**Hand-over after the visit to the training workshops**

The customer fits out school workshops and small repair shops. Their people drill steel brackets, flanges and plates all day on worn machines. They want a benchtop drill press, fed by hand. We expect to sell 5,000 a year.

**The work**
- 13 mm holes in mild steel, with up to 900 N on the drill and no more than 150 N at the hand.
- Straight-shank drills from 1 to 13 mm, and the Morse 2 taper-shank drills they own.
- Slowest speed 550 rpm or less, fastest 2,200 or more, with no jump that more than doubles the speed.
- 70 mm deep in one stroke, with a depth that can be set and repeated.
- The middle of a 280 mm round flange must be reachable.
- 300 mm between chuck and table, and 450 mm between chuck and foot for tall work.
- A machined flat at least 200 mm across, for vices and clamps that fit 14 mm T-slots.
- Vice and work weigh up to 15 kg. One person sets the height.
- Holes up to 40 degrees off square, to either side.

**The place**
- Parked, it gets 650 mm of bench depth and 400 mm of width. A shelf runs 1,250 mm above the bench, and whatever opens must clear it.
- Two people carry it in: 60 kg at most. It may be bolted down.
- Dry rooms, with chips and some cutting fluid. 3,000 hours of drilling.
- 230 V, 50 Hz, 10 A sockets. EN 60204-1 applies. It must not run with drive or chuck uncovered, nor restart by itself after a power cut.

**Money**
Works cost 280 euros at most, or we lose to imports.

**Our side**
We machine, grind, cut gears, press, weld and coat sheet, and assemble. Foundries for iron and light metal, forges, moulders, extruders, spring makers, sinterers, laser cutters and hardeners deliver to us, as do the usual catalogue houses.

The designer's answer:

## What a 13 mm drill asks

At 0.15 mm a turn and a cutting pressure of about 2,000 N/mm², a 13 mm drill in steel needs 2,000 × 0.15 × 13² / 8 = 6.3 N m. I design for 1,000 N of thrust and 200 N of work on the table, a little over the brief.

The thrust runs in a loop: chuck, quill, head, column, arm, table. The column sees it at the full reach. A 280 mm flange needs 140 mm of reach. I take 168 mm from column to spindle axis, so the moment is 1,000 N × 204.5 mm = 205 N m.

## Choices that set the layout

| Question | Taken | Weighed against it | Why that loses |
|---|---|---|---|
| Speeds | one belt, five steps | inverter with one ratio | set for 2,509 rpm, it gives 2.49 × 1,420/2,509 × 0.95 = 1.3 N m at every lower speed, and costs more |
| Column | 73 mm tube, 3 mm wall | 60 mm tube, same wall | bends 1.9 times as far |
| Table height | worm, gear and rack | table slid by hand | up to 335 N to hold while clamping |
| Depth stop | ring on the feed hub | M8 rod with nuts | 64 turns for 80 mm |
| Belt lid | hinged on its long side | hinged at its end | 514 mm long, it would stand through the shelf |

In the tube the stress is 205,000 × 36.5 / 405,000 = 18 MPa, and S235 yields at 235. With the table at its lowest, the free length is 523 mm and the column bends by 1.3 mm per metre. Stiffness sets the size, not strength. A round column also lets the table swing away, which frees the foot for tall work.

## Speed and torque from one belt

The cost limit points to a plain 370 W, 1,420 rpm motor. Pitch diameters of 42/122, 60/106, 76.5/90.5, 91.5/75.5 and 106/60 give 489, 804, 1,200, 1,721 and 2,509 rpm. The slowest step gives 2.49 × 122/42 × 0.95 = 6.9 N m. At 355.5 mm centres all five steps need the same belt length within 0.5 mm. A 42 mm pulley is tight for a plain Z belt, so the belt is cogged.

The motor swings on a plate, and a sprung rod tensions the belt. The spindle pulley sits on a sleeve with its own bearings in the head, so belt pull never reaches the quill. Four splines drive the spindle through that sleeve. With the quill fully down, about 15 mm of spline remain engaged: 6,900 N mm / (4 × 15 × 1.2 × 5.1 mm³) = 19 MPa.

## Feeding by hand, stopping at a depth

A 19-tooth, module 1.5 pinion has a radius of 14.25 mm. The knobs turn at 155 mm. So 1,000 N asks (14.25 + 2.05 N m for the return spring) / 0.155 = 105 N, and about 120 N with friction.

The quill is 40 mm across and travels 80 mm. At full stroke 65 mm of it still lies in the bore. Its lower bearing, a 6204, takes the thrust: with C = 12.7 kN and an equivalent load of 1.45 × 1 kN, life is (12.7/1.45)³ = 670 million turns.

The depth ring turns freely on the hub until a wing screw wedges a shoe into a V-groove. The shoe holds at any angle, without steps.

## A table that lifts, tilts and turns

One crank turn lifts 6.3 mm. The worm's lead angle is 4.8 degrees, so it holds the load while friction exceeds tan 4.8° = 0.08; greased steel has about 0.1. Tilt turns on a 25 mm pilot under one M16 bolt. The table's 48 mm spigot turns in a split socket. Column and table locks have hand levers.

## Covers and switches

A steel tray and lid enclose the belt; a clear shield guards the chuck. Fuse, shield switch, emergency stop and lid switch lie in series ahead of a no-volt-release starter. Any break stops the motor, and it needs a new start. The shield's cam forces its contact open.

## How the pieces are made at 5,000 a year

| Pieces | Material | Process | What it asks of the shape |
|---|---|---|---|
| Base, flange, collar, bracket, arm, table, crank, head | cast iron | sand cast, machined | draft, walls of about 4.5 mm or more, stock on faces |
| Column | S235 tube | sawn, ground | plain outside |
| Rack | C45 | sawn bar, teeth cut, zinc plated | bevelled ends, no screws |
| Quill, spindle, arbor, sleeve, pinion shaft, worm, lift gear | C45 | turned, then milled, hobbed or ground as needed | seats reachable in few holdings |
| Hub, depth ring, small turned parts | 11SMnPb30 | turned | bar sizes |
| Feed bars, lock levers | C45 | bright bar, turned | one diameter |
| Lock screws, tension rod | C10C | cold formed | round blanks |
| Pulleys | aluminium A356 | gravity die cast, turned | hollows that draw out along the axis |
| Depth shoe | sintered steel | pressed | flanks formed by two punches |
| Tray, lid, catch, duct, striker, motor plate, spring cup | DC01 | stamped or drawn | bend radii, flat weld areas |
| Scales, pointers | aluminium 5052-H32 | laser; curved ones rolled | thin strip |
| Switch box; guard holder; cam | ABS V0; PA6-GF30 V0; acetal | moulded | even walls, draft |
| Shield; quill washer | PC; rubber | cut and bent hot; die cut | sheet |
| Guard and tension springs | spring steel | coiled | closed ends |

Iron castings suit the cost: ribs, bosses and gutters come with the pattern.

**Bought:** motor, chuck, belt, bearings, return spring, knobs, hinges, switches, fuse, cables, glands and fasteners.

## Order of assembly

1. Press the column into its flange and bolt it to the base.
2. Fit worm, gear and rack in the bracket. Lower it over the column, then add collar, arm and table.
3. On the bench, fit sleeve, quill, feed and motor to the head.
4. Wire the head while it is open above and in front. Then add the tray with its lid open, the switch box, pulleys and belt, and shut the lid.
5. Set the head on the column. Add handles, arbor and chuck. Test earth, insulation, interlocks and run-out.

## Check against the brief

| Target | Verdict |
|---|---|
| 13 mm in steel, 900 N | torque not shown: 6.9 against an assumed 6.3 N m leaves under a tenth; cutting to be tested, and a stronger motor fitted if it stalls |
| Hand force 150 N | about 120 N estimated; to be tested |
| Drills, Morse 2, 14 mm T-slots | met: chuck 1 to 13 mm, Morse 2 socket; slots 14 mm but as cast, so their tolerance has still to be set to admit every nut |
| Speeds 550 to 2,200 rpm, jumps up to 2 | met: 489 to 2,509 rpm, largest jump 1.64 |
| Depth 70 mm, repeatable | 80 mm, met; repeatability to be tested |
| 280 mm flange | met: 168 mm to the column, 160 mm at the rack's collar |
| Chuck to table 300, to foot 450 | met: 329 and 515 mm with the jaws closed, when they reach lowest |
| Flat 200 mm | met: 222 mm |
| 15 kg, height set by one person | designed for 200 N; crank effort to be tested |
| 40 degrees either way | met: scale reads to 45 |
| 650 × 400 mm parked | met: 586 × 355 mm, handles and motor at their farthest |
| Shelf at 1,250 mm | met: 968 mm shut, about 1,125 with the lid swinging up |
| 60 kg | aim 45 kg; the parts add up to about 51; to be weighed |
| 3,000 hours | thrust bearing 4,460 h at full thrust and top speed; the rest to be tested |
| Chips, cutting fluid | open: bearing seals, see below; switch box to be splash-tested |
| 230 V, 10 A sockets | met: the motor takes 3.8 A |
| EN 60204-1, covers, restart | restart after a power cut: met by the no-volt release; covers: missed for the belt if the lid's contact sticks, and for the chuck at full stroke, since it sweeps 190 mm with the jaws closed and the shield is 174 high (changes named below); standard: to be tested |
| 280 euros | not costed, which must be done before release; stepped belt, standard motor and plain tube serve it |

**Weak spots, open until the change, test or answer named is in, unless marked as accepted**
The changes named below are not yet in the model: it still has the shield that does not travel with the quill and the lid switch that is not forced open. The anchor bolts, packed loose, are not in it either.
- The depth ring holds about 15 N m by estimate, and 1,000 N of feed asks 14.3. That is 5% on a guess, so the wing screw needs longer wings to wedge harder. Test this first.
- Through the motor plate, the belt spring pulls the motor's shaft with an estimated 194 N at the end of its take-up; the slowest step needs 190. A stiffer spring must widen that margin.
- The shield's switch does not sense its height; set wrongly, the shield leaves part of the chuck bare. Before release it must travel with the quill and cover the whole chuck whenever one is fitted, yet leave Morse 2 drills room to cut 70 mm deep. How it hangs from the quill, and how its switch then follows it, has still to be worked out.
- The lid's switch opens by its own spring and is not forced open. Before release the rising lid must force its contact open, as the shield's cam does. The lid rises far past the switch, so this takes a cam at the hinge; its shape, and the new place of switch and lead, have still to be worked out.
- If the motor's thermal protector resets by itself, the motor restarts as it cools. It must be of a hand-reset type.
- There is no brake, so the chuck coasts after a stop. Its run-down must be timed; if it outlasts the opening of the shield, the motor needs a brake.
- A loaded table swung aside can tip the machine unless it is bolted down. Two M10 × 100 bolts, threaded to the head, come in the box with washers and nuts, and are fitted through the base's anchor holes when the machine is set up. Base, washers and nut take 42 + 4 + 8.4 = 54.4 mm, which leaves enough for a bench 40 mm thick.
- For the top of its travel, the table must be swung clear of the chuck. This is accepted, since no work fits under the chuck there.
- Tilt has no end stop; pins just past 45 degrees must be added. At 40 degrees the drill meets the table 87.5 × tan 40° = 73 mm off its middle, unless the table is swung.
- The bearings have shields but no seals. Against cutting fluid, the lower 6204 must be bought sealed.
- The cord hangs free beside the column and must be lifted aside before the table swings there. It needs a guide that keeps it out of the way.
- The open lid needs about 420 mm of width, and the place has 400. The customer has still to say whether the side is free; if not, the lid must open less far.

design.py (build123d, millimetres) builds the pieces and their assembly, and ends with product, the parts list, where each made piece names the folder of its shop programs. Its other words: bodies: what moves as one, the first standing still; joins: how the copies of a body hold; joints: a tree, each at 0 in the pose drawn; stops: copies that meet at the end of a range; couples: gears, screws, belts and cables; followers: pushed along until they touch; springs: their two ends; order: each copy with the way it comes from, and how far; show: about six seconds of the product at work; carries: the load of its use; yearly: how many are made in a year; spec: the ratings, loads, sizes and flows of such a product; drives: what moves each axis; tools: tool points with their payload; harnesses: wires and cables with their ends, holds and runs, cut to length. Part 1 of 6:

FILE: design.py
"""Bench drill press: five speeds, Morse 2 spindle, 13 mm keyless chuck, 370 W."""
import math

from build123d import *


# ---- Main sizes. The column stands on x = y = 0, the spindle toward -x, handles and crank toward -y.
COLUMN_D = 73
THROAT = 168
SPINDLE_X = -(THROAT + COLUMN_D / 2)
STROKE = 80
WALL = 4.5  # of the iron castings
DRAFT = 2  # degrees
STOCK = 2  # on the faces of castings that are machined
BLEND = 3  # in the inside corners of castings
EDGE_BREAK = 0.4  # the chamfer on machined edges that a hand meets
BEVEL = 1  # cast round the work faces and their slots: the facing cut runs out in it, and leaves no square edge
PLAY = 0.05  # off the shaft, in a running fit
COLUMN_TIGHT, KNURL_TIGHT = 0.07, 0.02  # the interference of the column in its flange, and of a seat before it is knurled
PITCH = {3: 0.5, 4: 0.7, 5: 0.8, 6: 1, 8: 1.25, 10: 1.5, 16: 2}
TAP_DRILL = {3: 2.5, 4: 3.3, 5: 4.2, 6: 5, 8: 6.8, 10: 8.5, 16: 14}
CLEAR = {3: 3.4, 4: 4.5, 5: 5.5, 6: 6.6, 8: 9, 10: 11, 16: 17}
WASHER = {4: (4.3, 9, 0.8), 6: (6.4, 12, 1.6), 8: (8.4, 16, 1.6), 16: (17, 30, 3)}  # bore, outside, thickness
SPRING_WASHER_4 = (4.3, 9, 0.5)  # DIN 137, as pressed flat
NUT_4 = (7, 3.2)  # across the flats, height
WELD_NUT, WELD_NUT_HOLE = {4: (9, 3.5, 0.55), 6: (11, 5, 0.75)}, {4: 6, 6: 8}  # DIN 929: across the flats, height, pilot's height
BOLT_HEAD = {4: (7, 2.8), 8: (13, 5.3), 16: (24, 10)}
CIRCLIP = {12: (11.5, 1.1), 17: (16.2, 1.1), 40: (42.5, 1.85)}  # grooves to DIN 471 and 472: diameter, width
BEARING = {6201: (12, 18.4, 32, 10), 6203: (17, 24.4, 40, 12), 6204: (20, 28.6, 47, 14)}  # bore, inner ring, outside, width
BEARING_CORNER = {6201: 0.6, 6203: 0.6, 6204: 1}  # ISO 15

# ---- Base, flange, column, rack
BASE_FRONT, BASE_HALF, BASE_STEP_X, BASE_REAR_R = -302, 126, -50, 112
BASE_RIM, BASE_DECK, BASE_FACE = 42, 37, 44
BASE_SLOPE, BASE_RIM_W, BASE_RELIEF, BASE_REAR_FOOT = 8, 5, 3, 94
BASE_CORNER, BASE_STEP_L, BASE_STEP_R = 17, 14, (20, 14)
BASE_SIDE_RELIEFS, BASE_FRONT_RELIEF, RELIEF_RAMP = ((-217, -83), (7, 95)), (-60, 60), 8  # between the five feet
BEAD_OUT, BEAD_H, BEAD_LEDGE = 1, 4, 2  # along the skirt's lower edge
REAR_FOOT_OUT, REAR_FOOT_H, REAR_FOOT_ARC = 3, 18, 80
BASE_SKIN, BASE_BOSS_H, BASE_RIB_X, BASE_RIB_Y, BASE_STOCK = 6, 16, -78, 27, 4
BASE_RIB_ROOT, BASE_RIB_TIP, LONG_RIB_Z, CROSS_RIB_Z = 5.6, 3.8, 14, 10
WORK_FACE, WORK_FACE_X = 205, -180
BASE_SLOT_W, BASE_SLOT_Y, BASE_SLOT_X, KEYHOLE_D = 16, 63, (-254, -104), 21
ANCHOR_X, ANCHOR_Y, ANCHOR_D, ANCHOR_PAD = -66, 80, 12, 28
ANCHOR_BOSS_W = 20  # reaches down to the bench
FLANGE_D, FLANGE_T, FLANGE_H, FLANGE_NECK, FLANGE_PCD, FLANGE_BOLTS = 130, 10, 44, 89, 110, 4
COLUMN_WALL = 3
FLANGE_SPIGOT_D, FLANGE_SPIGOT_L, FLANGE_LIP = 82, 24, 3  # it reaches down into the base, and the column is pressed home on its lip
BASE_HOLE, BASE_HOLE_Z = FLANGE_SPIGOT_D + 4, 9  # the hole's wall ties the long ribs together
COLUMN_Z = BASE_FACE - FLANGE_SPIGOT_L + FLANGE_LIP
RACK_SEAT_D = 83  # the mouth of the 45 degree seats in flange and collar, in which the rack's ends go round
COLLAR_Z, COLLAR_H, COLLAR_D = 578, 18, 88
COLLAR_SCREW, COLLAR_SCREW_L, COLLAR_SCREW_Z = 5, 12, 11
RACK_W, RACK_T, RACK_PLAY = 16, 8, 1  # the end play keeps it from wedging as the table swings
RACK_BACK = COLUMN_D / 2 + 0.05
RACK_SUNK = RACK_SEAT_D / 2 - math.hypot(RACK_BACK, RACK_W / 2)
RACK_Z = BASE_FACE + FLANGE_H - RACK_SUNK
RACK_L = math.floor(COLLAR_Z + RACK_SUNK - RACK_Z - RACK_PLAY)
RACK_PLAIN = 28  # at each end

# ---- Table bracket, measured from where the tilt axis crosses the column's
TILT_Z = 318.5
BRACKET_D, BRACKET_LOW, BRACKET_HIGH, BRACKET_CHAMFER = 97, -54.5, 50.5, 1.5
TILT_X, TILT_DISC_D, TILT_NECK_D, TILT_RIM = -74, 86, 80, 11
TILT_PILOT, TILT_PILOT_H, TILT_THREAD_L = 25, 4, 24  # the pilot is smaller than the bolt's washer, which so clamps solid iron
RACK_RIB_W, RACK_RIB_Y = 34, 51
RACK_WAY_W, RACK_WAY_Y = RACK_W + 0.6, RACK_BACK + RACK_T + 0.5
LIFT_MODULE, LIFT_TEETH, LIFT_GEAR_W, WORM_PD, WORM_L = 2, 18, 16, 24, 24
LIFT_HELIX = -math.asin(LIFT_MODULE / WORM_PD)  # 4.8 degrees, left-handed: the worm locks itself, and a clockwise crank lifts
LIFT_PD = LIFT_MODULE * LIFT_TEETH / math.cos(LIFT_HELIX)
LIFT_PITCH = math.pi * LIFT_PD / LIFT_TEETH
WORM_Z, WORM_SHAFT, WORM_FACE, WORM_BOSS_D = 13, 14, 90, 57
WORM_THRUST_D, WORM_FLAT = 21, (1.5, 18)  # the flat's depth and length
GEAR_Y = -(RACK_BACK + RACK_T - LIFT_MODULE + LIFT_PD / 2)
GEAR_Z = WORM_Z - (LIFT_PD + WORM_PD) / 2
GEAR_PIN_D, GEAR_PIN_SEAT, GEAR_BOX_W = 12, 13.5, 50
WORM_BOSS_ROOT, WORM_BOSS_Y, GEAR_BOX_R = 70, 25, 20
GEAR_ROOM, WORM_ROOM_D, TILT_ROOM_D, BORE_RELIEF_D, BORE_LAND = (22.5, 26, 18), 32, (56, 52), 84, (14.5, 22)  # the gear's room: outward, downward, corner
RACK_BACKLASH, GEAR_BACKLASH, WORM_BACKLASH = 0.15, 0.1, 0.2
RACK_FIRST = RACK_PLAIN + (TILT_Z + GEAR_Z - RACK_Z - RACK_PLAIN) % LIFT_PITCH
RACK_GAPS = int((RACK_L - RACK_PLAIN - RACK_FIRST) / LIFT_PITCH) + 1
LOCK_X, LOCK_LUG_R, LOCK_LUG_HALF, LOCK_HALF, SLIT = 54, 20, 17.6, 16, 3
LOCK_HEAD_D, FORK_W = 16, 6
LOCK_PIN_D, COLUMN_PIN_Z, TABLE_PIN_Z, FORK_FLOOR, FORK_END = 4, 40, 23, -6.5, 7  # the pins from the screws' shoulders, the fork from its pin
LOCK_SEAT_D, LOCK_SCREW_L, LOCK_THREAD_L, LOCK_BLANK_D = 17, 2 * LOCK_HALF + 1, 27, 9.02
COLUMN_LEVER, TABLE_LEVER = (12, 78), (10, 62)  # diameter, and length from the pin
LEVER_TANG, LEVER_EYE = (FORK_W - 0.2, 12), LOCK_PIN_D + 0.2  # the tang's thickness and length from the pin
CRANK_R, CRANK_ANGLE, CRANK_HUB_D, CRANK_HUB_L, CRANK_REACH = 65, 237, 32, 22, 60  # its eye passes outside the corner of the tilted table
CRANK_EYE_D, CRANK_EYE_L, CRANK_SINK_D = 19, 13, 18
CRANK_T, CRANK_BENDS = 10, (20, CRANK_R - 13)
WORM_END = WORM_FACE + GEAR_Y + CRANK_HUB_L
GRIP_D, GRIP_L = 22, 50
SCALE_T, TICK_DEEP, TICK_W, TILT = 0.5, 0.3, 0.3, 45
TILT_SCALE_SPAN, TILT_SCALE_W, TILT_TICKS = 55, TILT_RIM - 1, ((37, 3), (7, 5.5))  # how many ticks, and how long
TILT_POINTER_SPAN, TILT_POINTER_W, TILT_MARK = 16, 6, 5
TILT_SCALE_T = 0.6  # of scale and pointer: stiff enough to be tumbled

# ---- Arm and table
ARM_REACH = TILT_X - SPINDLE_X
ARM_DISC_T, ARM_HALF, ARM_HIGH, ARM_LOW = 16, 30.5, 38.5, -8.5
ARM_WALL, ARM_SEAT_D, ARM_PILOT_DEEP = 10, 31, TILT_PILOT_H + 0.5
ARM_POCKET, ARM_POCKET_R = 72, 18  # where the tilt bolt's pocket ends, and its corners there
SOCKET_D, SOCKET_LOW, SOCKET_HIGH, SPIGOT_D = 65, -13, 47.5, 48
SOCKET_CONE = 3  # the draft of its lower end, from rim to axis
SOCKET_MOUTH_Z = SOCKET_LOW - SOCKET_CONE * (1 - SPIGOT_D / SOCKET_D)
TABLE_LOCK_X, TABLE_LOCK_Z, TABLE_LUG_R = -39, 13, 16  # from the socket's axis
TABLE_Z, TABLE_W, TABLE_R, TABLE_H, TABLE_RIM = 406, 265, 50, 31, 4.5
TABLE_FACE, TABLE_CORNER, TABLE_CORNER_R, TROUGH_DEEP, TABLE_EDGE = 224, 34, 12, 25, 2
TABLE_SHOULDER, TABLE_HUB_D, SPIGOT_L, TABLE_SKIN = TILT_Z + SOCKET_HIGH - TABLE_Z, 61, 50, 6
TABLE_RIM_Z, TABLE_RIM_R = -0.5, 1.5  # the rim stays as cast, round-edged, just under the facing cut
TABLE_RIB, SPIGOT_WALL = 4, 5
TABLE_DIAGONAL = (TABLE_FACE - TABLE_CORNER) / math.sqrt(2)  # from the middle to a corner of the work face
T_SLOT, T_HEAD, T_HIGH, T_FLOOR, T_START = 14, 25, 9.5, 23.5, 38  # T-slot 14, DIN 650
T_ANGLES, TABLE_STOCK = (45, 135, 225, 315), 3

# ---- Head, measured from the underside of its column boss
HEAD_Z = 716
HEAD_FRONT, HEAD_REAR, HEAD_HALF = -233, 46.5, 42
HEAD_CHIN, HEAD_BELLY, HEAD_TOP = 14, 27, 159
COLUMN_BOSS_D, QUILL_BOSS_D = 86, 56
COLUMN_IN_HEAD, SLEEVE_BOSS_D, SLEEVE_BOSS_TOP, HEAD_FRONT_WALL = 145, 51, 190, 7.5
COLUMN_L = HEAD_Z + COLUMN_IN_HEAD - COLUMN_Z
COLUMN_STOP_D, BELLY_WINDOW = COLUMN_D - 7, (-132, -52, -28, 28, 8)  # the window in x and y, and its corners
EARTH_NOTCH, COLUMN_CHAMFER, QUILL_CHAMFER = 20, 1, 0.6
HEAD_SCREW_Z = (16, 82)
EARTH_X, EARTH_Y, EARTH_Z, TOOTHED_T, LUG_T = (-95.5, -86.5), -35, HEAD_TOP - 5, 0.5, 0.75
TRAY_SCREWS = [(x, y) for x in (-126, -58) for y in (-31, 31)]
TRAY_BOSS_R, TRAY_BOSS_L, TRAY_PAD_D, TRAY_EARTH_X = 7, 20, 22, -120
CLIP_X, CABLE_Z = -3, (84, 118)  # motor cable, mains cord
CLIP_REACH, CLIP_T, CLIP_D, CORD_D = 11, 1.2, 6, 6.3  # the clips squeeze the cords
CLIP_TILT = (10, -125)  # the mains cord's clip leads it down past the column lock, and its screw lies away from the heel of the motor's plate
CABLE_HOLE_X, GLAND_PAD_D, GLAND_WALL = -86, 24, 8  # the far wall is thickened inside for the glands' threads
GLAND_THREAD, GLAND_THREAD_L, GLAND_FLATS, GLAND_H, GLAND_BORE = 16, 7, 19, 23, 10.8  # M16 x 1.5, EN 62444: crimped terminals pass while the dome nut is slack
GLAND_SEAL_D, GLAND_SEAL_L, GLAND_SEAL_Z = 13.2, 12, 14
TIE_X, TIE_Y, TIE_Z, TIE_HOLE = -139, 32.5, (90, 121), 7  # two eyes for cable ties are cast inside each side wall
TIE_EYE_R, TIE_EYE_T, EARTH_UNDER = 8, 7, 5  # an earth wire is tied in so far under the eye's middle
GROMMET_HOLE, GROMMET_BORE = 12, 8
LUG_L, LUG_AXIS = 14.2, 1.7  # where the wire leaves a ring terminal: from its screw, and over its seat
PLUG_X, PLUG_Y, PLUG_R, PLUG_L, PLUG_PINS = -41, BASE_HALF + 20, 19.75, 62, 19
GUIDE_Z, GUIDE_W, GUIDE_DEEP = 22, 6, 3

# ---- Quill, spindle and drive sleeve, at the head's heights
QUILL_D = 40
QUILL_TOP = 145  # the upper bearing's seat begins 5 above the rack's last gap
QUILL_GROUND, QUILL_BORE, QUILL_SHOULDER_D, QUILL_RELIEF, QUILL_DRIFT_W = QUILL_D - 0.04, 25, 36, QUILL_D - 1, 8
SHAFT_FIT, NOSE_FIT = 0.006, -0.006  # k5 under the inner rings, K7 round the 6204; the other outer rings slide in H7
PRELOAD_WASHER = (26.4, 31.6, 0.4, 0.6)  # under the 6201's outer ring: bore, outside, thickness, working height; flat, it stops a spindle that is pulled down
NOSE_D, NOSE_LOW, NOSE_HIGH, QUILL_WASHER_D = 54, -20, -2, 51
LOW_BEARING_Z, HIGH_BEARING_Z = NOSE_LOW + 1, QUILL_TOP - BEARING[6201][3]
PRELOAD_Z = HIGH_BEARING_Z - PRELOAD_WASHER[3]
SPINDLE_NOSE, SPINDLE_TOP = -32, 247
SPINDLE_NOSE_D, SPINDLE_COLLAR_D, SPINDLE_COLLAR_T = 20.6, 25.6, 1.5  # the collar is the least shoulder of a 6204
SPINDLE_BARREL_D, SPINDLE_SHANK_D, EASED = 19.6, 16, 0.04  # a shaft is eased where a bearing only passes over it
MT2_D, MT2_TAPER, MT2_L, MT2_TANG = 17.78, 0.04995, 75, 6.3  # Morse taper 2, DIN 228
SOCKET_DRILL, SOCKET_DEEP, TANG_L, TANG_R, TAPER_GRIP = 14.5, 67, 16, 3, 0.02
SEAT_FILLET = 0.8  # under the lower bearing, whose corner has 1
B16_D, B16_L = 15.733, 24  # chuck taper B16, DIN 238
DRIFT_ANGLE, DRIFT_Z = 120, (58, 86)  # the drift slot, from the spindle's nose
SPLINES, SPLINE_D, SPLINE_ROOT, SPLINE_W, SPLINE_RUNOUT = 4, 11.4, 8.6, 3, 8
SPINDLE_L, SPINDLE_SEATS = SPINDLE_TOP - SPINDLE_NOSE, (LOW_BEARING_Z - SPINDLE_NOSE, HIGH_BEARING_Z - SPINDLE_NOSE)
SPINDLE_CLIP_Z = SPINDLE_SEATS[1] + BEARING[6201][3]
SPLINE_Z, DRIFT_W = SPINDLE_CLIP_Z + 7, MT2_TANG + 0.3
SPINDLE_DRIFT = (DRIFT_Z[0] + DRIFT_W / 2, DRIFT_Z[1] - DRIFT_W / 2)
GUIDE_GROOVE = (GUIDE_Z - 2, GUIDE_Z + STROKE - 0.25)
QUILL_DRIFT = (SPINDLE_NOSE + DRIFT_Z[0] + 2, SPINDLE_NOSE + DRIFT_Z[1] - 2)
SLEEVE_LOW, SLEEVE_BEARING_Z, SLEEVE_SPACER, SLEEVE_TOP = QUILL_TOP + 4, QUILL_TOP + 7, 8, 243
SLEEVE_SHOULDER = SLEEVE_BEARING_Z + 2 * BEARING[6203][3] + SLEEVE_SPACER
SLEEVE_CLIP_Z = (SLEEVE_BEARING_Z - CIRCLIP[40][1], SLEEVE_SHOULDER)
SLEEVE_BORE, SLEEVE_KEYED, FINE_PITCH, SPACER_D, PULLEY_NUT = 12, (2, 30), 1.5, (17.5, 22), (28, 8)
SLEEVE_CONE, SLEEVE_CONE_D, SLEEVE_TAPER, SLEEVE_THREAD, SLEEVE_RELIEF = (190, 229), 22, 1 / 20, 18, (15.8, 4)
CHUCK_BACK, CHUCK_L, CHUCK_D, CHUCK_HOOD = -46.5, 93.5, 48.5, 18
CHUCK_MOST, CHUCK_LEAST, CHUCK_TURNS, CHUCK_KNURL, JAWS, JAW_ANGLE = 13, 1, 8, 48, 3, 20
JAW_D, JAW_L, JAW_HEEL_D, JAW_HEEL_L = 7, 30, 9, 3
JAW_TRAVEL = (CHUCK_MOST - CHUCK_LEAST) / 2 / math.sin(math.radians(JAW_ANGLE))
ARBOR_NECK_D, ARBOR_NECK_Z, MORSE_Z, TANG_D = 14.4, (-8, -6), (-5, 60), 13.5  # from the spindle's nose
ARBOR_END = CHUCK_BACK - SPINDLE_NOSE - B16_L
ARBOR_MORSE = [((MT2_D + TAPER_GRIP - z * MT2_TAPER) / 2, z) for z in MORSE_Z]
ARBOR_B16 = [((B16_D + TAPER_GRIP - (ARBOR_END + B16_L - z) * MT2_TAPER) / 2, z) for z in (ARBOR_END + 1, ARBOR_NECK_Z[0])]

# ---- Feed, measured along the pinion shaft from the head's middle toward the handles
FEED_MODULE, FEED_TEETH, PINION_W = 1.5, 19, 28
FEED_X, FEED_Z = -172, 44
FEED_R = FEED_MODULE * FEED_TEETH / 2
FEED_PITCH, QUILL_PITCH_X, QUILL_GAPS = math.pi * FEED_MODULE, FEED_X - SPINDLE_X - FEED_R, range(-2, 19)
QUILL_FLAT_X, QUILL_FLAT_Z, QUILL_BACKLASH, PINION_BACKLASH = QUILL_PITCH_X + 1.25, FEED_Z - 11, 0.1, 0.06
FEED_TURN = math.degrees(STROKE / FEED_R)
FEED_BOSS_R, FEED_FACE = 30, 44.5
FEED_BORE, FEED_FAR_BORE, FEED_SHOULDER, HUB_BORE, HUB_SPIGOT = 32, 16, 26, 20, 32
FEED_BORE_DEEP = FEED_FACE + FEED_SHOULDER + 0.1
RING_D, RING_FROM, RING_TO, SCALE_W = 56, 45, 76, 10.5
HUB_BACK, HUB_CONE, HUB_FACE, HUB_FACE_D, HUB_PIN_Z = RING_TO + 0.3, 82, 94, 44, 83
BARS, BAR_D, BAR_START, BAR_LEAN, BAR_L, BAR_THREAD = 3, 10, 92.5, 29.5, 130, 11
BAR_SEAT = (24, 87.5)  # radius, and place along the shaft
BAR_PITCH, BAR_PILOT, BAR_RUNOUT, BAR_MOUTH = 1, 7, 0.5, BAR_D + 0.03  # a reamed mouth bears the plain shank of the drawn bar, and the thread lies under it
BAR_POINT = (BAR_SEAT[0] - (HUB_BORE - PLAY) / 2) / math.cos(math.radians(BAR_LEAN))  # tightens on the pinion shaft
BAR_ROOT = BAR_POINT - BAR_D / 2 * math.tan(math.radians(BAR_LEAN))
KNOB_D, KNOB_NECK, KNOB_RISE, KNOB_RIBS = 32, 18, 21, 12
DEPTH_LOCK_ANGLE, DEPTH_LOCK_Z, SCALE_RIVET_ANGLE = 108, 68, 205
STOP_R = 22  # the circle of the depth stop's pin
POINTER_R, POINTER_RIVETS = (31.5, 46.5), [(-39.5, -5), (-39.5, 5)]
POINTER_PAD = [(-20, -9), (-20, 9), (-50.5, 14, 6), (-50.5, -14, 6)]
CUP_D, CUP_H, CUP_T, CUP_NOTCHES = 54, 15, 1.2, 4
SPRING_W, SPRING_T, SPRING_R, SPRING_STEP, SPRING_HALVES = 12, 1, 8.5, 0.85, 19
SPRING_BEND, SPRING_LEAD, SPRING_HOOK = 1.5, 2.4, 8  # its annealed ends: the bends' middle radius, where they leave the coils, and the hook's leg
RIVET_D, RIVET_DEEP, RIVET_CLEAR = 2, 4.5, 2.2
WING_STUD, WING_TIP, WING_ROUND = 16, 1.5, 2.5  # its length, and the radii of its flat tip and of the rounding
DRUM_D, DRUM_Z = 40, 54  # the depth ring's wide bore, which turns on the hub's drum, and its floor
DRUM_R = DRUM_D / 2 - PLAY
WEDGE_W, WEDGE_DEEP, WEDGE_FLANK = 9, 5.5, 10  # a V-groove round the drum: 1.5 N m on the wing screw wedges the shoe in it, and holds 15 N m at any depth
SHOE_W, SHOE_TOE, SHOE_BACK, SHOE_DEEP, SHOE_R, SHOE_PLAY, SHOE_LIFT = 24, 11.5, 20.5, WEDGE_DEEP - 1, 2, 0.15, 0.5
SHOE_POCKET = (SHOE_BACK + SHOE_LIFT, (SHOE_W + SHOE_PLAY) / 2, RING_TO - DEPTH_LOCK_Z + WEDGE_W / 2 + 0.5)  # in the depth ring: reach, half width, depth
CUP_BACK = FEED_FACE + CUP_H
SPRING_FROM = FEED_FACE + 0.8
HUB_PIN_ANGLE, HUB_PIN_R, HUB_PIN_D = BAR_START + 170, 23, 5
HUB_SPOT_D, HUB_SPOT_R = 7, 25.5  # a spot face in the cone, on which the pin's drill starts square
PINION_ENDS, PINION_NECK, PINION_SLIT, PINION_SLIT_Z = (-CUP_BACK - 15, HUB_FACE - 5.5), 22, SPRING_T + 0.2, 0.5 - SPRING_FROM
PINION_THREAD, SPRING_ARBOR_D, SPRING_NUT = 12, 14, (18, 6)
HUB_FLOOR, BAR_SPOT_D, BAR_HOLE_DEEP, BAR_RELIEF = HUB_FACE - 5, BAR_D + 0.5, 21, (6.3, 2)
STOP_GROOVE_W, STOP_GROOVE_DEEP = 6, 7
STOP_SLACK = math.degrees((STOP_GROOVE_W - HUB_PIN_D) / 2 / STOP_R) - 0.1
STOP_ARC = (180 - FEED_TURN + STOP_SLACK, 180 - STOP_SLACK)
SCALE_UNDER, SCALE_OVER, SCALE_MARGIN = 8, 11, 0.6  # the strip's ends reach so many degrees past their rivet
LAP_R, LAP_FLAT = 25.5, 1.6  # the upper end leaves the ring on a tangent, and is rolled a little tighter
LAP_CENTRE = Vector(RING_D / 2 - SCALE_T - LAP_R, -LAP_FLAT)
LAP_ANGLE = math.degrees(math.atan2(LAP_FLAT, LAP_CENTRE.X))
SCALE_ARC = (SCALE_RIVET_ANGLE + LAP_ANGLE, 360 - LAP_ANGLE + SCALE_UNDER)
LAP_TOP = LAP_CENTRE.length + LAP_R + SCALE_T
DEPTH_TICKS = [(1, STROKE + 1, 1, 2.4), (1, STROKE // 5 + 1, 5, 4), (-1, 26, 25.4 / 8, 3)]  # from the inner or the outer edge, how many, mm of feed apart, length
POINTER_SPAN, POINTER_ARROW = 25, (3 - POINTER_R[1], -POINTER_R[0] - 5, -POINTER_R[0] - 1, 0.9)  # the arrow's tail, barbs, point and half width
CUP_HOLE, CUP_BEND, CUP_NOTCH, CUP_SLIT = 12.3, 2.4, (3.1, 3.5), (SPRING_T + 0.4, SPRING_FROM + SPRING_W + 0.1 - FEED_FACE)  # notch and slit: width, depth

# ---- Motor and its plate; the plate is measured from its pivot, x square to it and y along it
PIVOT_X, PIVOT_Y, PIVOT_R, PIVOT_BUSH = 32, 56, 11, 12
PIVOT_LUGS = ((8, 24), (118.5, 129.3))
MOTOR_Z, MOTOR_SWING = 74, 11
MOTOR_SLACK, MOTOR_TAKE_UP = 8, 11  # degrees inward to shift the belt, and outward for 16 of its stretch
HEEL, HEEL_R = 40, 5  # the upper ear runs out toward this point; its round end meets the head at the end of the take-up
PLATE_T, PLATE_X, PLATE_HALF, PLATE_W, PLATE_BEND, EAR_R = 3, 15, 58.5, 157, 2.5, 13
LUG_FACE_Y = PIVOT_Y - EAR_R - 0.5
BUSH = (8.2, PIVOT_BUSH - 0.2, PLATE_T + 0.2)  # bore, outside, length
MOTOR_Y, MOTOR_H, FOOT_T, FOOT_HOLES = -67, 90, 7, (125, 70)
MOTOR_X = PLATE_X + PLATE_T + MOTOR_H
FOOT_BOLTS = [(MOTOR_Y + i * FOOT_HOLES[0] / 2, k * FOOT_HOLES[1] / 2) for i in (-1, 1) for k in (-1, 1)]
EAR_LOW, EAR_HIGH = PIVOT_LUGS[0][0] - MOTOR_Z - 0.1 - PLATE_T, PIVOT_LUGS[1][1] - MOTOR_Z + 0.1 + PLATE_T
PLATE_EDGE = [(-EAR_R, EAR_LOW + 7), (-EAR_R - 5, EAR_LOW + 7, 4), (-EAR_R - 22, -PLATE_HALF, 10), (EAR_R - PLATE_W, -PLATE_HALF, 4), (EAR_R - PLATE_W, PLATE_HALF, 4),
              (-EAR_R - 4, PLATE_HALF, 2), (-EAR_R - 4, PLATE_HALF - 9, 1.8), (-EAR_R, PLATE_HALF - 9, 1.8)]  # from ear to ear, as (y, z)
PLATE_SLOTS = [[(y, z + end * (14 if y < MOTOR_Y else 7)) for end in (-1, 1)] for y, z in FOOT_BOLTS]  # they let the pulleys be levelled
MOTOR_R, FIN_R, FINS, MOTOR_HALF = 71, 79, 32, 57
SHIELD_R, MOTOR_SHOULDER, MOTOR_SHAFT_D, MOTOR_SHAFT_L = 73, 82, 14, 55
MOTOR_SEAM, TERMINAL_LEDGE = 1, 5
COWL_R, COWL_TOP, COWL_LOW, COWL_FLAT, COWL_FOOT_R, COWL_SCREW = 85.5, -62, -136, 77, 67, (7, -69.5)
FAN_BLADES, INLET_W, INLET_PITCH = 10, 8, 11
TERMINAL_W, TERMINAL_H, TERMINAL_Z, TERMINAL_Y, TERMINAL_LID = 82, 66, -28, 96, 21
CAPACITOR_ANGLE, CAPACITOR_X, CAPACITOR_R = 33, 91, 22
CAPACITOR_LOW, CAPACITOR_LEAD_Z = -35, -45  # its wires leave its lower end, and go into the case under its cover
COWL_SCREWS = [COWL_SCREW[0] + 120 * k for k in range(3)]
CAPACITOR_SCREW_Z = MOTOR_HALF - 1
TERMINAL_SCREW_X = 5 - TERMINAL_W / 2
GLAND_Y, TERMINAL_FLOOR, STUD_Y = TERMINAL_Y - 11, TERMINAL_Y - 22, TERMINAL_Y - 12
STUD_X, STUD_PITCH, STUD_L, STUD_IN, STUD_COLLAR = -7, 30, 12, 6, (8, 2)  # the terminal board's M4 studs; a ring is clamped on the stud's own collar
MOTOR_STUDS, BOARD_EDGE = [(STUD_X, STUD_Y, TERMINAL_Z + side * STUD_PITCH / 2) for side in (1, -1)], 7  # U1 and U2
MOTOR_GLAND_IN, MOTOR_GLAND_GRIP = 8, 5  # how far the gland reaches into the box's wall, and how far outside it grips
MOTOR_EARTH_SEAT = (29, TERMINAL_Y - 7, TERMINAL_Z - 20)  # on a bare boss beside the board
FORK_REACH, FORK_GAP, FORK_T, FORK_H = (6.5, 9.5), 3.6, 2, 4  # each ring's barrel lies in a fork, and cannot turn toward its neighbour
TENSION_BLOCK_X, TENSION_BLOCK_Z, TENSION_LOCK_X, TENSION_Z = (1.5, 30), (98, 129), 14, 115
TENSION_Y, TENSION_BLOCK_Y = -61, -72  # the rod's axis at x = 0, and the face of its block
TENSION_ANGLE = 12  # seen from above, the rod meets the plate within 10 degrees of square all through the swing, and does not cock in its guide
TENSION_D, TENSION_HEAD, TENSION_HEAD_H, TENSION_L = 8, 16, 3, 81.5
TENSION_R = TENSION_D / 2 - PLAY
TENSION_NOSE, TENSION_NOSE_ARC = 12, 15  # the dome of its head: radius, and degrees from the axis
TENSION_NECK_D, TENSION_CONE = 10, 30  # inside the spring; its step lands in the guide's mouth, and stops the motor before the coils close
TENSION_IN, TENSION_BALL_X, TENSION_OUT = ((PLATE_X - TENSION_NOSE + Vector(PIVOT_X, PIVOT_Y - TENSION_Y).rotate(Axis.Z, -a).X) / math.cos(math.radians(a - TENSION_ANGLE))
                                           for a in (MOTOR_SWING - MOTOR_SLACK, MOTOR_SWING, MOTOR_SWING + MOTOR_TAKE_UP))  # along the rod
TENSION_SEAT_X = TENSION_BALL_X + TENSION_NOSE - TENSION_HEAD_H
TENSION_RANGE = [TENSION_IN - TENSION_BALL_X - PLAY, TENSION_OUT - TENSION_BALL_X + PLAY]
TENSION_COIL, TENSION_WIRE, TENSION_TURNS, TENSION_FREE = 16.5, 1.7, 13.5, 98  # 218 N on a new belt and 194 at the end of the take-up; the slowest step needs 190
TENSION_POCKET_D, TENSION_POCKET_X = TENSION_COIL + 0.5, TENSION_LOCK_X + 4.5  # the spring's seat in the head ends just short of the wing screw

# ---- Belt drive: 490, 800, 1200, 1720 and 2510 rpm from 1420
SPINDLE_STEPS = (122, 106, 90.5, 75.5, 60)  # pitch diameters, from below
MOTOR_STEPS = (42, 60, 76.5, 91.5, 106)
PULLEY_Z, STEP_H, BELT_STEP = 171, 12.5, 2
BELT_W, BELT_H, BELT_OVER, BELT_ANGLE, GROOVE_DEEP = 10, 6, 2.5, 38, 10  # section Z, ISO 4183
SMALL_STEP, SMALL_GROOVE_ANGLE = 80, 34  # a belt that is bent so tightly closes its angle
PULLEY_H = STEP_H * len(SPINDLE_STEPS)
SPINDLE_PULLEY_HOLLOW = [(16, 20, 2), (17.5, 40, 3), (26, 40, 3), (50, 0)]  # from the hub's end outward
SPINDLE_PULLEY_BORE = [((SLEEVE_CONE_D - TAPER_GRIP - (PULLEY_Z + z - SLEEVE_CONE[0]) * SLEEVE_TAPER) / 2, z) for z in (SPINDLE_PULLEY_HOLLOW[0][1], PULLEY_H)]
MOTOR_PULLEY_HOLLOW = [(13.5, 42, 2), (14.5, 30, 3), (22, 30, 3), (42, PULLEY_H)]
PULLEY_SCREW_Z, PULLEY_CHAMFER = 1.5 * STEP_H, 1
MOTOR_RPM, MOTOR_WATTS = 1420, 370

# ---- Belt cover, measured from the middle of the tray's underside
COVER_X, TRAY_Z, COVER_T = -29.5, HEAD_TOP + 2, 1
COVER_L, COVER_W, COVER_END_W, COVER_CORNER = 502, 200, 174, 24  # the width leaves the motor pulley room for the take-up
COVER_STRAIGHT, COVER_SIDE_R, COVER_END_R, TRAY_R, LID_R, CROWN_INSET = 0.6 * COVER_L, 600, 500, 6, 11, 20
TRAY_H, TRAY_LIP, LID_TOP, LID_CROWN, LID_LIP, LID_LOW = 33, 3, 88, 2.5, 6, 28
LID_SCREW_X, LID_SCREW_Z, LID_HOLE = 5, 45, 7
LID_BREAK = 0.3  # on both edges of its trimmed rim
MOTOR_SLOT, BUFFER_X = 26, -266
LEAD_D, LEAD_HOLE = 5.2, (-64, 4)  # the switches' sleeved leads; the lid's goes down through the tray between the belt's strands
RELIEF_HOLE, RELIEF_FLATS, RELIEF_BORE, RELIEF_HEAD, RELIEF_L = 10, 9, 5, (13, 5.6), 14  # the strain relief bushing that grips it there, in a hole with two flats
DUCT_Y, DUCT_W, DUCT_H, DUCT_T, DUCT_FLANGE = (-60, -4), 10, 6.4, 0.8, 9  # covers that lead under the belt
HINGE_X, HINGE_L, HINGE_OUT, HINGE_Z, LID_OPENS = 80, 40, 10.5, 31, 105
CATCH_T, CATCH_X, CATCH_TOP, CATCH_FOOT = 3, (-5, 52), 54, 22
CATCH_Y = -COVER_W / 2 + COVER_T + 1.7
LID_SWITCH_X, TAPPET_Z, STRIKER_Z, STRIKER_T, STRIKER_W = 33, 47, 54.5, 1.5, 16
STRIKER_Y, STRIKER_LEGS = 22 - COVER_W / 2, (17, LID_TOP - COVER_T - STRIKER_Z, 10.5)  # foot, web and the tab that is welded
CATCH_EDGE = [(CATCH_X[1], TAPPET_Z + 1, 3), (LID_SCREW_X + 10, TAPPET_Z + 1, 2), (LID_SCREW_X + 10, CATCH_TOP, 3), (CATCH_X[0], CATCH_TOP, 3)]  # as (x, z)
TRAY_HOLES = [(x - COVER_X, y, d) for x, y, d in [(SPINDLE_X, 0, SLEEVE_BOSS_D + 3), (BUFFER_X, 0, 12), (TRAY_EARTH_X, 0, WELD_NUT_HOLE[4]), *((x, y, CLEAR[6]) for x, y in TRAY_SCREWS)]]
TRAY_SLOT = [tuple(Vector(PIVOT_X - COVER_X, PIVOT_Y) + Vector(MOTOR_X, MOTOR_Y).rotate(Axis.Z, MOTOR_SWING - slack))[:2] for slack in (-MOTOR_TAKE_UP, MOTOR_SLACK)]  # for the motor's shaft

# ---- Switch box, measured from the head's front at the head's heights
BOX_W, BOX_WALL, BOX_DEEP, BOX_LOW, BOX_TOP = 70, 2.5, 54, 30, 155
BOX_WELL, WELL_FLOOR, BOX_PANEL, RIB, MOULD_BLEND = 9.6, BOX_WALL, 2, 0.6 * BOX_WALL, 0.7
BOX_CHEEK, BOX_RECESS, BOX_RECESS_DEEP = 79, (54.5, 95), 13
BOX_FLOOR, BOX_NECK_X, BOX_NECK_D = BOX_RECESS_DEEP - BOX_DEEP, BUFFER_X - HEAD_FRONT, 18  # the neck steadies the tray's nose on a rubber buffer
CHIN_X = (-33, -12)  # where the slope under the recess starts and ends
BOX_SCREWS = [(y, z) for z in (147, 61) for y in (-27, 27)]
MUSHROOM_Z, MUSHROOM_D, MUSHROOM_RISE = 114, 38, 27
MUSHROOM_HOLE, MUSHROOM_KEY_W, MUSHROOM_KEY_H = 22.3, 3.2, 24.1  # 22 mm device, IEC 60947-5-1
STARTER_Z, STARTER_W, STARTER_H, STARTER_DEEP, BUTTON_X = 77, 38, 22, 28, 10
STARTER_TERMINALS = {"live in": -13.5, "neutral in": -4.5, "live out": 4.5, "neutral out": 13.5}  # the wires enter from above
STARTER_ENTRY, STARTER_CLAMP = 22, 7  # how far behind the panel, and how deep
FUSE_Y, FUSE_Z, FUSE_L, FUSE_W, FUSE_H, FUSE_FOOT, FUSE_TABS, FUSE_TAB_Z = -18, 44, 35, 11, 13, 2, (11, 29), 4  # the holder is measured from its screw
WIRE_WINDOW_Y, WIRE_WINDOW_Z, WIRE_WINDOW_W, WIRE_WINDOW_DEEP, WIRE_WINDOW_EDGE = 26, (78, 126), 10, 11, 0.8
CORD_LEVEL, MOTOR_LEVEL, GUARD_LEVEL, LID_LEVEL, BOND_LEVEL = 124, 100, 100, 124, 112  # where the cables pass the windows
SHEATH_IN, SHEATH_PAST_TIE = 5, 18  # how far sleeves and sheaths reach into a box, and past their ties
BOND_Y, BOND_Z = -15, 78  # the screw of the tray's earth lead, on the head's bare front face
STOP_ENTRY, STOP_CLAMP = 37, 17  # the emergency stop's wires enter from both sides: how far behind the panel, and how far from the middle their clamps begin
FUSE_TAB_L, POTTED_PITCH = 7, 2.5  # the fuse holder's tabs, and how far apart the wires leave a potted unit
MICRO_L, MICRO_H, MICRO_T, MICRO_HOLES = 27.8, 15.9, 10.3, [(-11.1, 5.15), (11.1, -5.15)]  # V3 microswitch
MICRO_PLUNGER, MICRO_FREE, MICRO_PRESSED, MICRO_POTTING = 6.3, 10.75, 1.8, 6
MICRO_REACH, TAPPET_Y = MICRO_FREE - MICRO_PRESSED, CATCH_Y + CATCH_T + MICRO_T / 2
ROLLER_D, ROLLER_W, ROLLER_FREE, ROLLER_STEM = 5, 4, 11.5, (6, 11)  # the guard switch's roller plunger: free, its axle stands so far above the case's middle
ROLLER_TRIPS, ROLLER_FORCED, ROLLER_TRAVEL = 1.2, 2, 3  # how far in its contact snaps open, is forced open, and the plunger ends

# ---- Chuck guard, measured from the rod's axis at the middle of its holder
GUARD_X, GUARD_Y, GUARD_Z, GUARD_OPENS = -207, 61.5, 110, 100
GUARD_R, GUARD_T, GUARD_LEG, GUARD_TOP, GUARD_H, GUARD_CORNER = 57.5, 3, 17, -121, 174, 12
GUARD_ROD_D, GUARD_SCREW_Z = 12, (-212, -238)
GUARD_BORE = GUARD_ROD_D + 0.2  # moulded, in the holder and the cam
SHIELD_RANGE = (-STROKE, 10)  # the shield is set in height by a slot behind the chuck
SHIELD_SLOT = [z - GUARD_TOP - travel for z, travel in zip(GUARD_SCREW_Z, SHIELD_RANGE)]
HOLDER_X, HOLDER_OUT, HOLDER_HALF, HOLDER_WALL = (-18.5, 53.5), 22.5, 30.5, 2.5
HOLDER_SCREW_X, HOLDER_SCREW_L, HOLDER_SEAT, SHIM_T = (-13, 48), 50, 32, 0.5
CAM_BASE, CAM_LOBE, CAM_RAMP, CAM_NOSE = 10.5, 17, 24, 1.5  # radii, the ramp's angle to the plunger, and its corner: it opens the switch within 5 degrees
CAM_T, CAM_HUB_D, CAM_HUB_L, CAM_PIN_Z, CAM_PIN = 3, 18, 11, 6.5, (3, 16)  # measured from the cam's upper face
CAM_OFFSET, CAM_PRESS = 5, 2.5  # the plunger's line lies beside the rod's axis, which quickens its rise; the lobe holds it so far in
GUARD_SWITCH_X, GUARD_SWITCH_Z = round(math.sqrt((CAM_LOBE + ROLLER_D / 2) ** 2 - CAM_OFFSET ** 2) + ROLLER_FREE - CAM_PRESS, 2), -10
CAM_REST = (CAM_BASE + ROLLER_D / 2) / math.cos(math.radians(CAM_RAMP)) + CAM_OFFSET * math.tan(math.radians(CAM_RAMP)) + ROLLER_FREE - GUARD_SWITCH_X  # the plunger's way in, with the shield shut
CAM_Z = GUARD_SWITCH_Z - MICRO_PLUNGER + CAM_T / 2
GUARD_WIRE = (GUARD_SWITCH_X + (MICRO_H + MICRO_POTTING) / 2, 19.5)  # where the switch's lead goes into the head
GUARD_COIL, GUARD_WIRE_D, GUARD_TURNS, GUARD_FREE, GUARD_FITTED = 17, 2, 3, 23, 14  # a friction spring of 145 N keeps the shield where it is put
GUARD_STOP_R, GUARD_STOP_H = (7.4, 10), 4.6
GUARD_SPRING_Z = -HOLDER_SEAT - SHIM_T - GUARD_FITTED
GUARD_SHIM_Z = (GUARD_SPRING_Z - SHIM_T, -HOLDER_SEAT - SHIM_T, HOLDER_SEAT + GUARD_STOP_H)
GUARD_CLIP_Z = (GUARD_SHIM_Z[0] - 1, GUARD_SHIM_Z[2] + SHIM_T)
GUARD_PIN_Z, GUARD_PIN_D = HOLDER_SEAT + GUARD_STOP_H / 2, 4
GUARD_ROD_Z = (GUARD_SCREW_Z[1] - 10, GUARD_PIN_Z + 8)
GUARD_GROOVE_D, GUARD_GROOVES = CIRCLIP[12][0], [(z, z + CIRCLIP[12][1]) for z in (GUARD_CLIP_Z[0], GUARD_CLIP_Z[1] + 1 - CIRCLIP[12][1])]

GUARD_FLAT_Y, GUARD_FLAT_Z = GUARD_R - GUARD_Y, GUARD_TOP + SHIELD_RANGE[1] + 1
HOLDER_BACK, HOLDER_BOSS_D, HOLDER_POST, SWITCH_BOSS = HEAD_HALF - GUARD_Y, 22, (8.6, 5.4), (6.4, 2.3, 9)  # outside, hole, depth

UP = (Align.CENTER, Align.CENTER, Align.MIN)
DOWN = (Align.CENTER, Align.CENTER, Align.MAX)
CUT = Mode.SUBTRACT
X, Y, Z = Vector(1, 0, 0), Vector(0, 1, 0), Vector(0, 0, 1)


# ======== Features that many pieces share

def polar(r, angle):
    return r * math.cos(math.radians(angle)), r * math.sin(math.radians(angle))


def tan(angle):
    return math.tan(math.radians(angle))


def direction(name):
    """The vector of "+X", "-Z" and so on."""
    return {"X": X, "Y": Y, "Z": Z}[name[-1]] * (-1 if name[0] == "-" else 1)


def facing(at, way, x=None):
    """A place whose z points along way."""
    return Plane(origin=at, z_dir=way, x_dir=x).location


def outline(corners, plane=Plane.XY, grow=0):
    """A closed sketch through corners (u, v) or (u, v, radius), grown all round if asked."""
    points, ends = [Vector(c[0], c[1]) for c in corners], []
    for k, corner in enumerate(corners):
        p = points[k]
        a, b = (points[k - 1] - p).normalized(), (points[(k + 1) % len(points)] - p).normalized()
        if len(corner) == 2:
            ends.append((p, None, p))
        else:
            r, half = corner[2], math.acos(a.dot(b)) / 2
            ends.append((p + a * (r / math.tan(half)), p + (a + b).normalized() * (r / math.sin(half) - r), p + b * (r / math.tan(half))))
    with BuildSketch(plane) as sketch:
        with BuildLine():
            for (start, middle, end), following in zip(ends, ends[1:] + ends[:1]):
                if middle is not None:
                    ThreePointArc(start, middle, end)
                if (following[0] - end).length > 1e-5:
                    Line(end, following[0])
        make_face()
        if grow:
            offset(amount=grow, kind=Kind.INTERSECTION)
    return sketch.sketch


def oblong(u0, u1, v0, v1, r=0):
    return [(u, v, r) if r else (u, v) for u, v in ((u0, v0), (u1, v0), (u1, v1), (u0, v1))]


def prism(corners, plane, length, taper=0, mode=Mode.ADD, grow=0, both=False):
    """Extrudes an outline along its plane's normal, or against it if the length is negative."""
    return extrude(outline(corners, plane, grow), abs(length), dir=plane.z_dir * math.copysign(1, length), taper=taper, both=both, mode=mode)


def turned(profile, at=(0, 0, 0), way=Z, mode=Mode.ADD):
    """Revolves a profile of (r, z) or (r, z, radius) about an axis."""
    frame = Plane(origin=at, z_dir=way)
    return revolve(outline(profile, Plane(frame.origin, frame.x_dir, -frame.y_dir)), Axis(at, way), mode=mode)


def block(x0, x1, y0, y1, z0, z1, mode=Mode.ADD):
    with Locations(((x0 + x1) / 2, (y0 + y1) / 2, (z0 + z1) / 2)):
        Box(abs(x1 - x0), abs(y1 - y0), abs(z1 - z0), mode=mode)


def boss(at, way, d, length, taper=0, mode=Mode.ADD):
    turned([(0, 0), (d / 2, 0), (d / 2 - length * tan(taper), length), (0, length)], at, way, mode)


def bore(at, way, d, depth):
    boss(at, way, d, depth, mode=CUT)


def drill(at, way, d, depth):
    """A blind hole that ends in the drill's point."""
    turned([(0, 0), (d / 2, 0), (d / 2, depth), (0, depth + d / 2 / tan(59))], at, way, CUT)


def tap(at, way, d, depth):
    """A blind tapped hole, drilled three pitches deeper."""
    drill(at, way, TAP_DRILL[d], depth + 3 * PITCH[d])
    bore(at, way, d, depth)


def slot(plane, a, b, width, depth):
    """A round-ended slot between two centres, cut along the plane's normal."""
    with BuildSketch(plane) as sketch:
        SlotCenterPoint(((a[0] + b[0]) / 2, (a[1] + b[1]) / 2), b, width)
    extrude(sketch.sketch, depth, dir=plane.z_dir, mode=CUT)


def drafted(x0, x1, z0, z1):
    """Gives draft to the flat ends of a casting that is parted on y = 0."""
    prism(oblong(x0, x1, z0, z1), Plane.XZ, 100, 1.2, Mode.INTERSECT, both=True)


def creases(shape):
    """The edges at which two faces meet at more than 20 degrees."""
    sides = {}
    for face in shape.faces():
        for edge in face.edges():
            sides.setdefault(edge, []).append(face)
    normals = lambda edge: [face.normal_at(edge @ 0.5) for face in sides[edge]]
    return [edge for edge in sides if len(sides[edge]) == 2 and Vector.get_angle(*normals(edge)) > 20]


def blend(builder, radius=BLEND):
    """Fillets the edges along which the last feature meets the rest."""
    fillet(builder.edges(Select.NEW), radius)


def faces_in(shape, plane):
    return [face for face in shape.faces().filter_by(plane) if abs(plane.to_local_coords(face.center()).Z) < 1e-3]


def break_rims(builder, *planes):
    """Chamfers the outlines of the faces that are machined in these planes."""
    chamfer([edge for plane in planes for face in faces_in(builder.part, plane) for edge in face.outer_wire().edges()], EDGE_BREAK)


def countersink(at, way, d):
    turned([(0, -1), (d / 2 + 1, -1), (0, d / 2)], at, way, CUT)


def hexagon(across, z, height):
    """A hexagon with chamfered corners."""
    r, c = across / 2, across / 16
    with BuildPart() as head:
        prism([polar(r / math.cos(math.pi / 6), 60 * k) for k in range(6)], Plane.XY.offset(z), height)
        turned([(0, z), (0.98 * r, z), (1.2 * r, z + 1.2 * c), (1.2 * r, z + height - 1.2 * c), (0.98 * r, z + height), (0, z + height)], mode=Mode.INTERSECT)
    add(head.part)


def shank(d, length):
    c = min(0.6, 0.12 * d)
    turned([(0, 0), (d / 2, 0), (d / 2, c - length), (d / 2 - c, -length), (0, -length)])


def key_socket(across, z, depth):
    prism([polar(across / math.sqrt(3), 60 * k) for k in range(6)], Plane.XY.offset(z), -depth, mode=CUT)


def gear_outline(module, teeth, pitch_d, backlash, plane=Plane.XY, start=0):
    """Involute teeth of 20 degrees, the first at the angle start."""
    r = pitch_d / 2
    base, root, tip = r * math.cos(math.radians(20)), r - 1.25 * module, r + module
    involute = lambda radius: math.tan(math.acos(base / radius)) - math.acos(base / radius)
    half = lambda radius: math.degrees(math.pi / 2 / teeth - backlash / pitch_d + involute(r) - involute(radius))
    radii = [base + (tip - base) * f for f in (0, 0.1, 0.3, 0.6, 1)]
    with BuildSketch(plane) as sketch:
        with BuildLine():
            for k in range(teeth):
                a, step = start + 360 * k / teeth, 360 / teeth
                for side in (-1, 1):
                    Line(polar(root, a + side * half(base)), polar(base, a + side * half(base)))
                    Spline(*[polar(radius, a + side * half(radius)) for radius in radii])
                ThreePointArc(polar(tip, a - half(tip)), polar(tip, a), polar(tip, a + half(tip)))
                ThreePointArc(polar(root, a + half(base)), polar(root, a + step / 2), polar(root, a + step - half(base)))
        make_face()
    return sketch.sketch


def rack_gap(module, backlash):
    """One gap of a rack, as (height over the pitch line, place along the rack)."""
    half = lambda h: math.pi * module / 4 + backlash / 2 + h * tan(20)
    low, high = -1.25 * module, 1.3 * module
    return [(low, -half(low)), (high, -half(high)), (high, half(high)), (low, half(low))]


def band(r, thickness, z, width, start, sweep_angle):
    """A strip rolled to the inner radius r about z."""
    revolve(outline(oblong(r, r + thickness, z, z + width), Plane.XZ.rotated((0, 0, start))), Axis.Z, sweep_angle)


# ======== Standard parts

def make_ring(inside, outside, height):
    with BuildPart() as ring:
        turned(oblong(inside / 2, outside / 2, 0, height))
    return ring.part


def make_inner_ring(number):
    inside, shoulder, _, width = BEARING[number]
    with BuildPart() as ring:
        turned([(inside / 2, 0, BEARING_CORNER[number]), (shoulder / 2, 0), (shoulder / 2, width), (inside / 2, width, BEARING_CORNER[number])])
    return ring.part


def make_outer_ring(number):
    """With the two shields that lie sunk in it."""
    _, shoulder, outside, width = BEARING[number]
    lip, rim, r, sunk = shoulder / 2 + 0.3, (outside - (outside - shoulder) / 3) / 2, outside / 2, 0.5
    with BuildPart() as ring:
        turned([(lip, sunk), (rim, sunk), (rim, 0), (r, 0, BEARING_CORNER[number]), (r, width, BEARING_CORNER[number]), (rim, width), (rim, width - sunk), (lip, width - sunk)])
    return ring.part


def make_bolt(d, length):
    across, height = BOLT_HEAD[d]
    with BuildPart() as bolt:
        hexagon(across, 0, height)
        shank(d, length)
    return bolt.part


def make_pan_screw(d, length):
    head, height = {2.9: (5.5, 2.4), 3: (5.6, 2.4), 4: (8, 3.1), 5: (9.5, 3.7), 6: (12, 4.6)}[d]
    with BuildPart() as screw:
        turned([(0, 0), (head / 2, 0), (head / 2, height, 0.55 * height), (0, height)])
        shank(d, length)
        for plane in (Plane.XZ, Plane.YZ):  # cross recess
            prism([(-0.28 * head, height), (-0.08 * head, 0.3 * height), (0.08 * head, 0.3 * height), (0.28 * head, height)], plane, 0.06 * head, mode=CUT, both=True)
    return screw.part


def make_holder_screw():
    """M4, ISO 4762."""
    with BuildPart() as screw:
        turned([(0, 0), (3.5, 0), (3.5, 4, 0.4), (0, 4)])
        shank(4, HOLDER_SCREW_L)
        key_socket(3, 4, 2.2)
    return screw.part


def make_set_screw(d, length, dog=0):
    with BuildPart() as screw:
        shank(d, length - dog)
        if dog:
            boss((0, 0, 0), -Z, 5.5, length)
        key_socket(d / 2, 0, 0.55 * d)
    return screw.part


def make_nut(d, across, height):
    with BuildPart() as nut:
        hexagon(across, 0, height)
        bore((0, 0, 0), Z, d, height)
    return nut.part


def make_flange_bolt(length):
    """M8, DIN 6921."""
    with BuildPart() as bolt:
        hexagon(13, 0, 8.1)
        turned([(0, 0), (9, 0), (9, 1.2), (6.3, 2.4), (0, 2.4)])
        shank(8, length)
    return bolt.part


def make_flange_nut():
    with BuildPart() as nut:
        hexagon(13, 0, 8)
        turned([(0, 0), (8.95, 0), (8.95, 1.2), (6, 2.5), (0, 2.5)])
        bore((0, 0, 0), Z, 8, 8)
    return nut.part


def make_spring_pin(d, length):
    with BuildPart() as pin:
        turned([(0.3 * d, 0), (0.4 * d, 0), (d / 2, -0.2 * d), (d / 2, 0.2 * d - length), (0.4 * d, -length), (0.3 * d, -length)])
        block(-0.3, 0.3, -d, 0, -length, 0, CUT)
    return pin.part


def make_drive_rivet():
    with BuildPart() as rivet:
        shank(2, 4)
        turned([(0, 0), (1.75, 0), (1.5, 1.2, 1.2), (0, 1.2)])
    return rivet.part


def make_shaft_circlip(groove, width, lug):
    with BuildPart() as ring:
        boss((0, 0.2 * width, 0), Z, groove + 1.6 * width, 1)
        block(-5, 5, -groove / 2 - lug, 0, 0, 1)
        boss((0, 0, 0), Z, groove + 2 * lug, 1, mode=Mode.INTERSECT)
        bore((0, 0, 0), Z, groove, 1)
        block(-1.65, 1.65, -groove, 0, 0, 1, CUT)
        for x in (-3.35, 3.35):
            bore((x, -math.sqrt((groove / 2 + lug - 1.7) ** 2 - x * x), 0), Z, 1.7, 1)
    return ring.part


def make_bore_circlip():
    with BuildPart() as ring:
        boss((0, 0, 0), Z, 42.5, 1.75)
        bore((0, -0.8, 0), Z, 36.3, 1.75)
        for x in (-6, 6):
            boss((x, -16.9, 0), Z, 5.2, 1.75)
            bore((x, -16.9, 0), Z, 2.5, 1.75)
        block(-3.5, 3.5, -25, 0, 0, 2, CUT)
    return ring.part


def make_grommet(hole, inside, panel, lip):
    r = hole / 2
    with BuildPart() as grommet:
        turned([(inside / 2, 2), (r + 2, 2, 0.9), (r + 2, 0), (r, 0), (r, -panel), (r + lip, -panel), (r + lip - 0.5, -panel - 2, 0.9), (inside / 2, -panel - 2)])
    return grommet.part
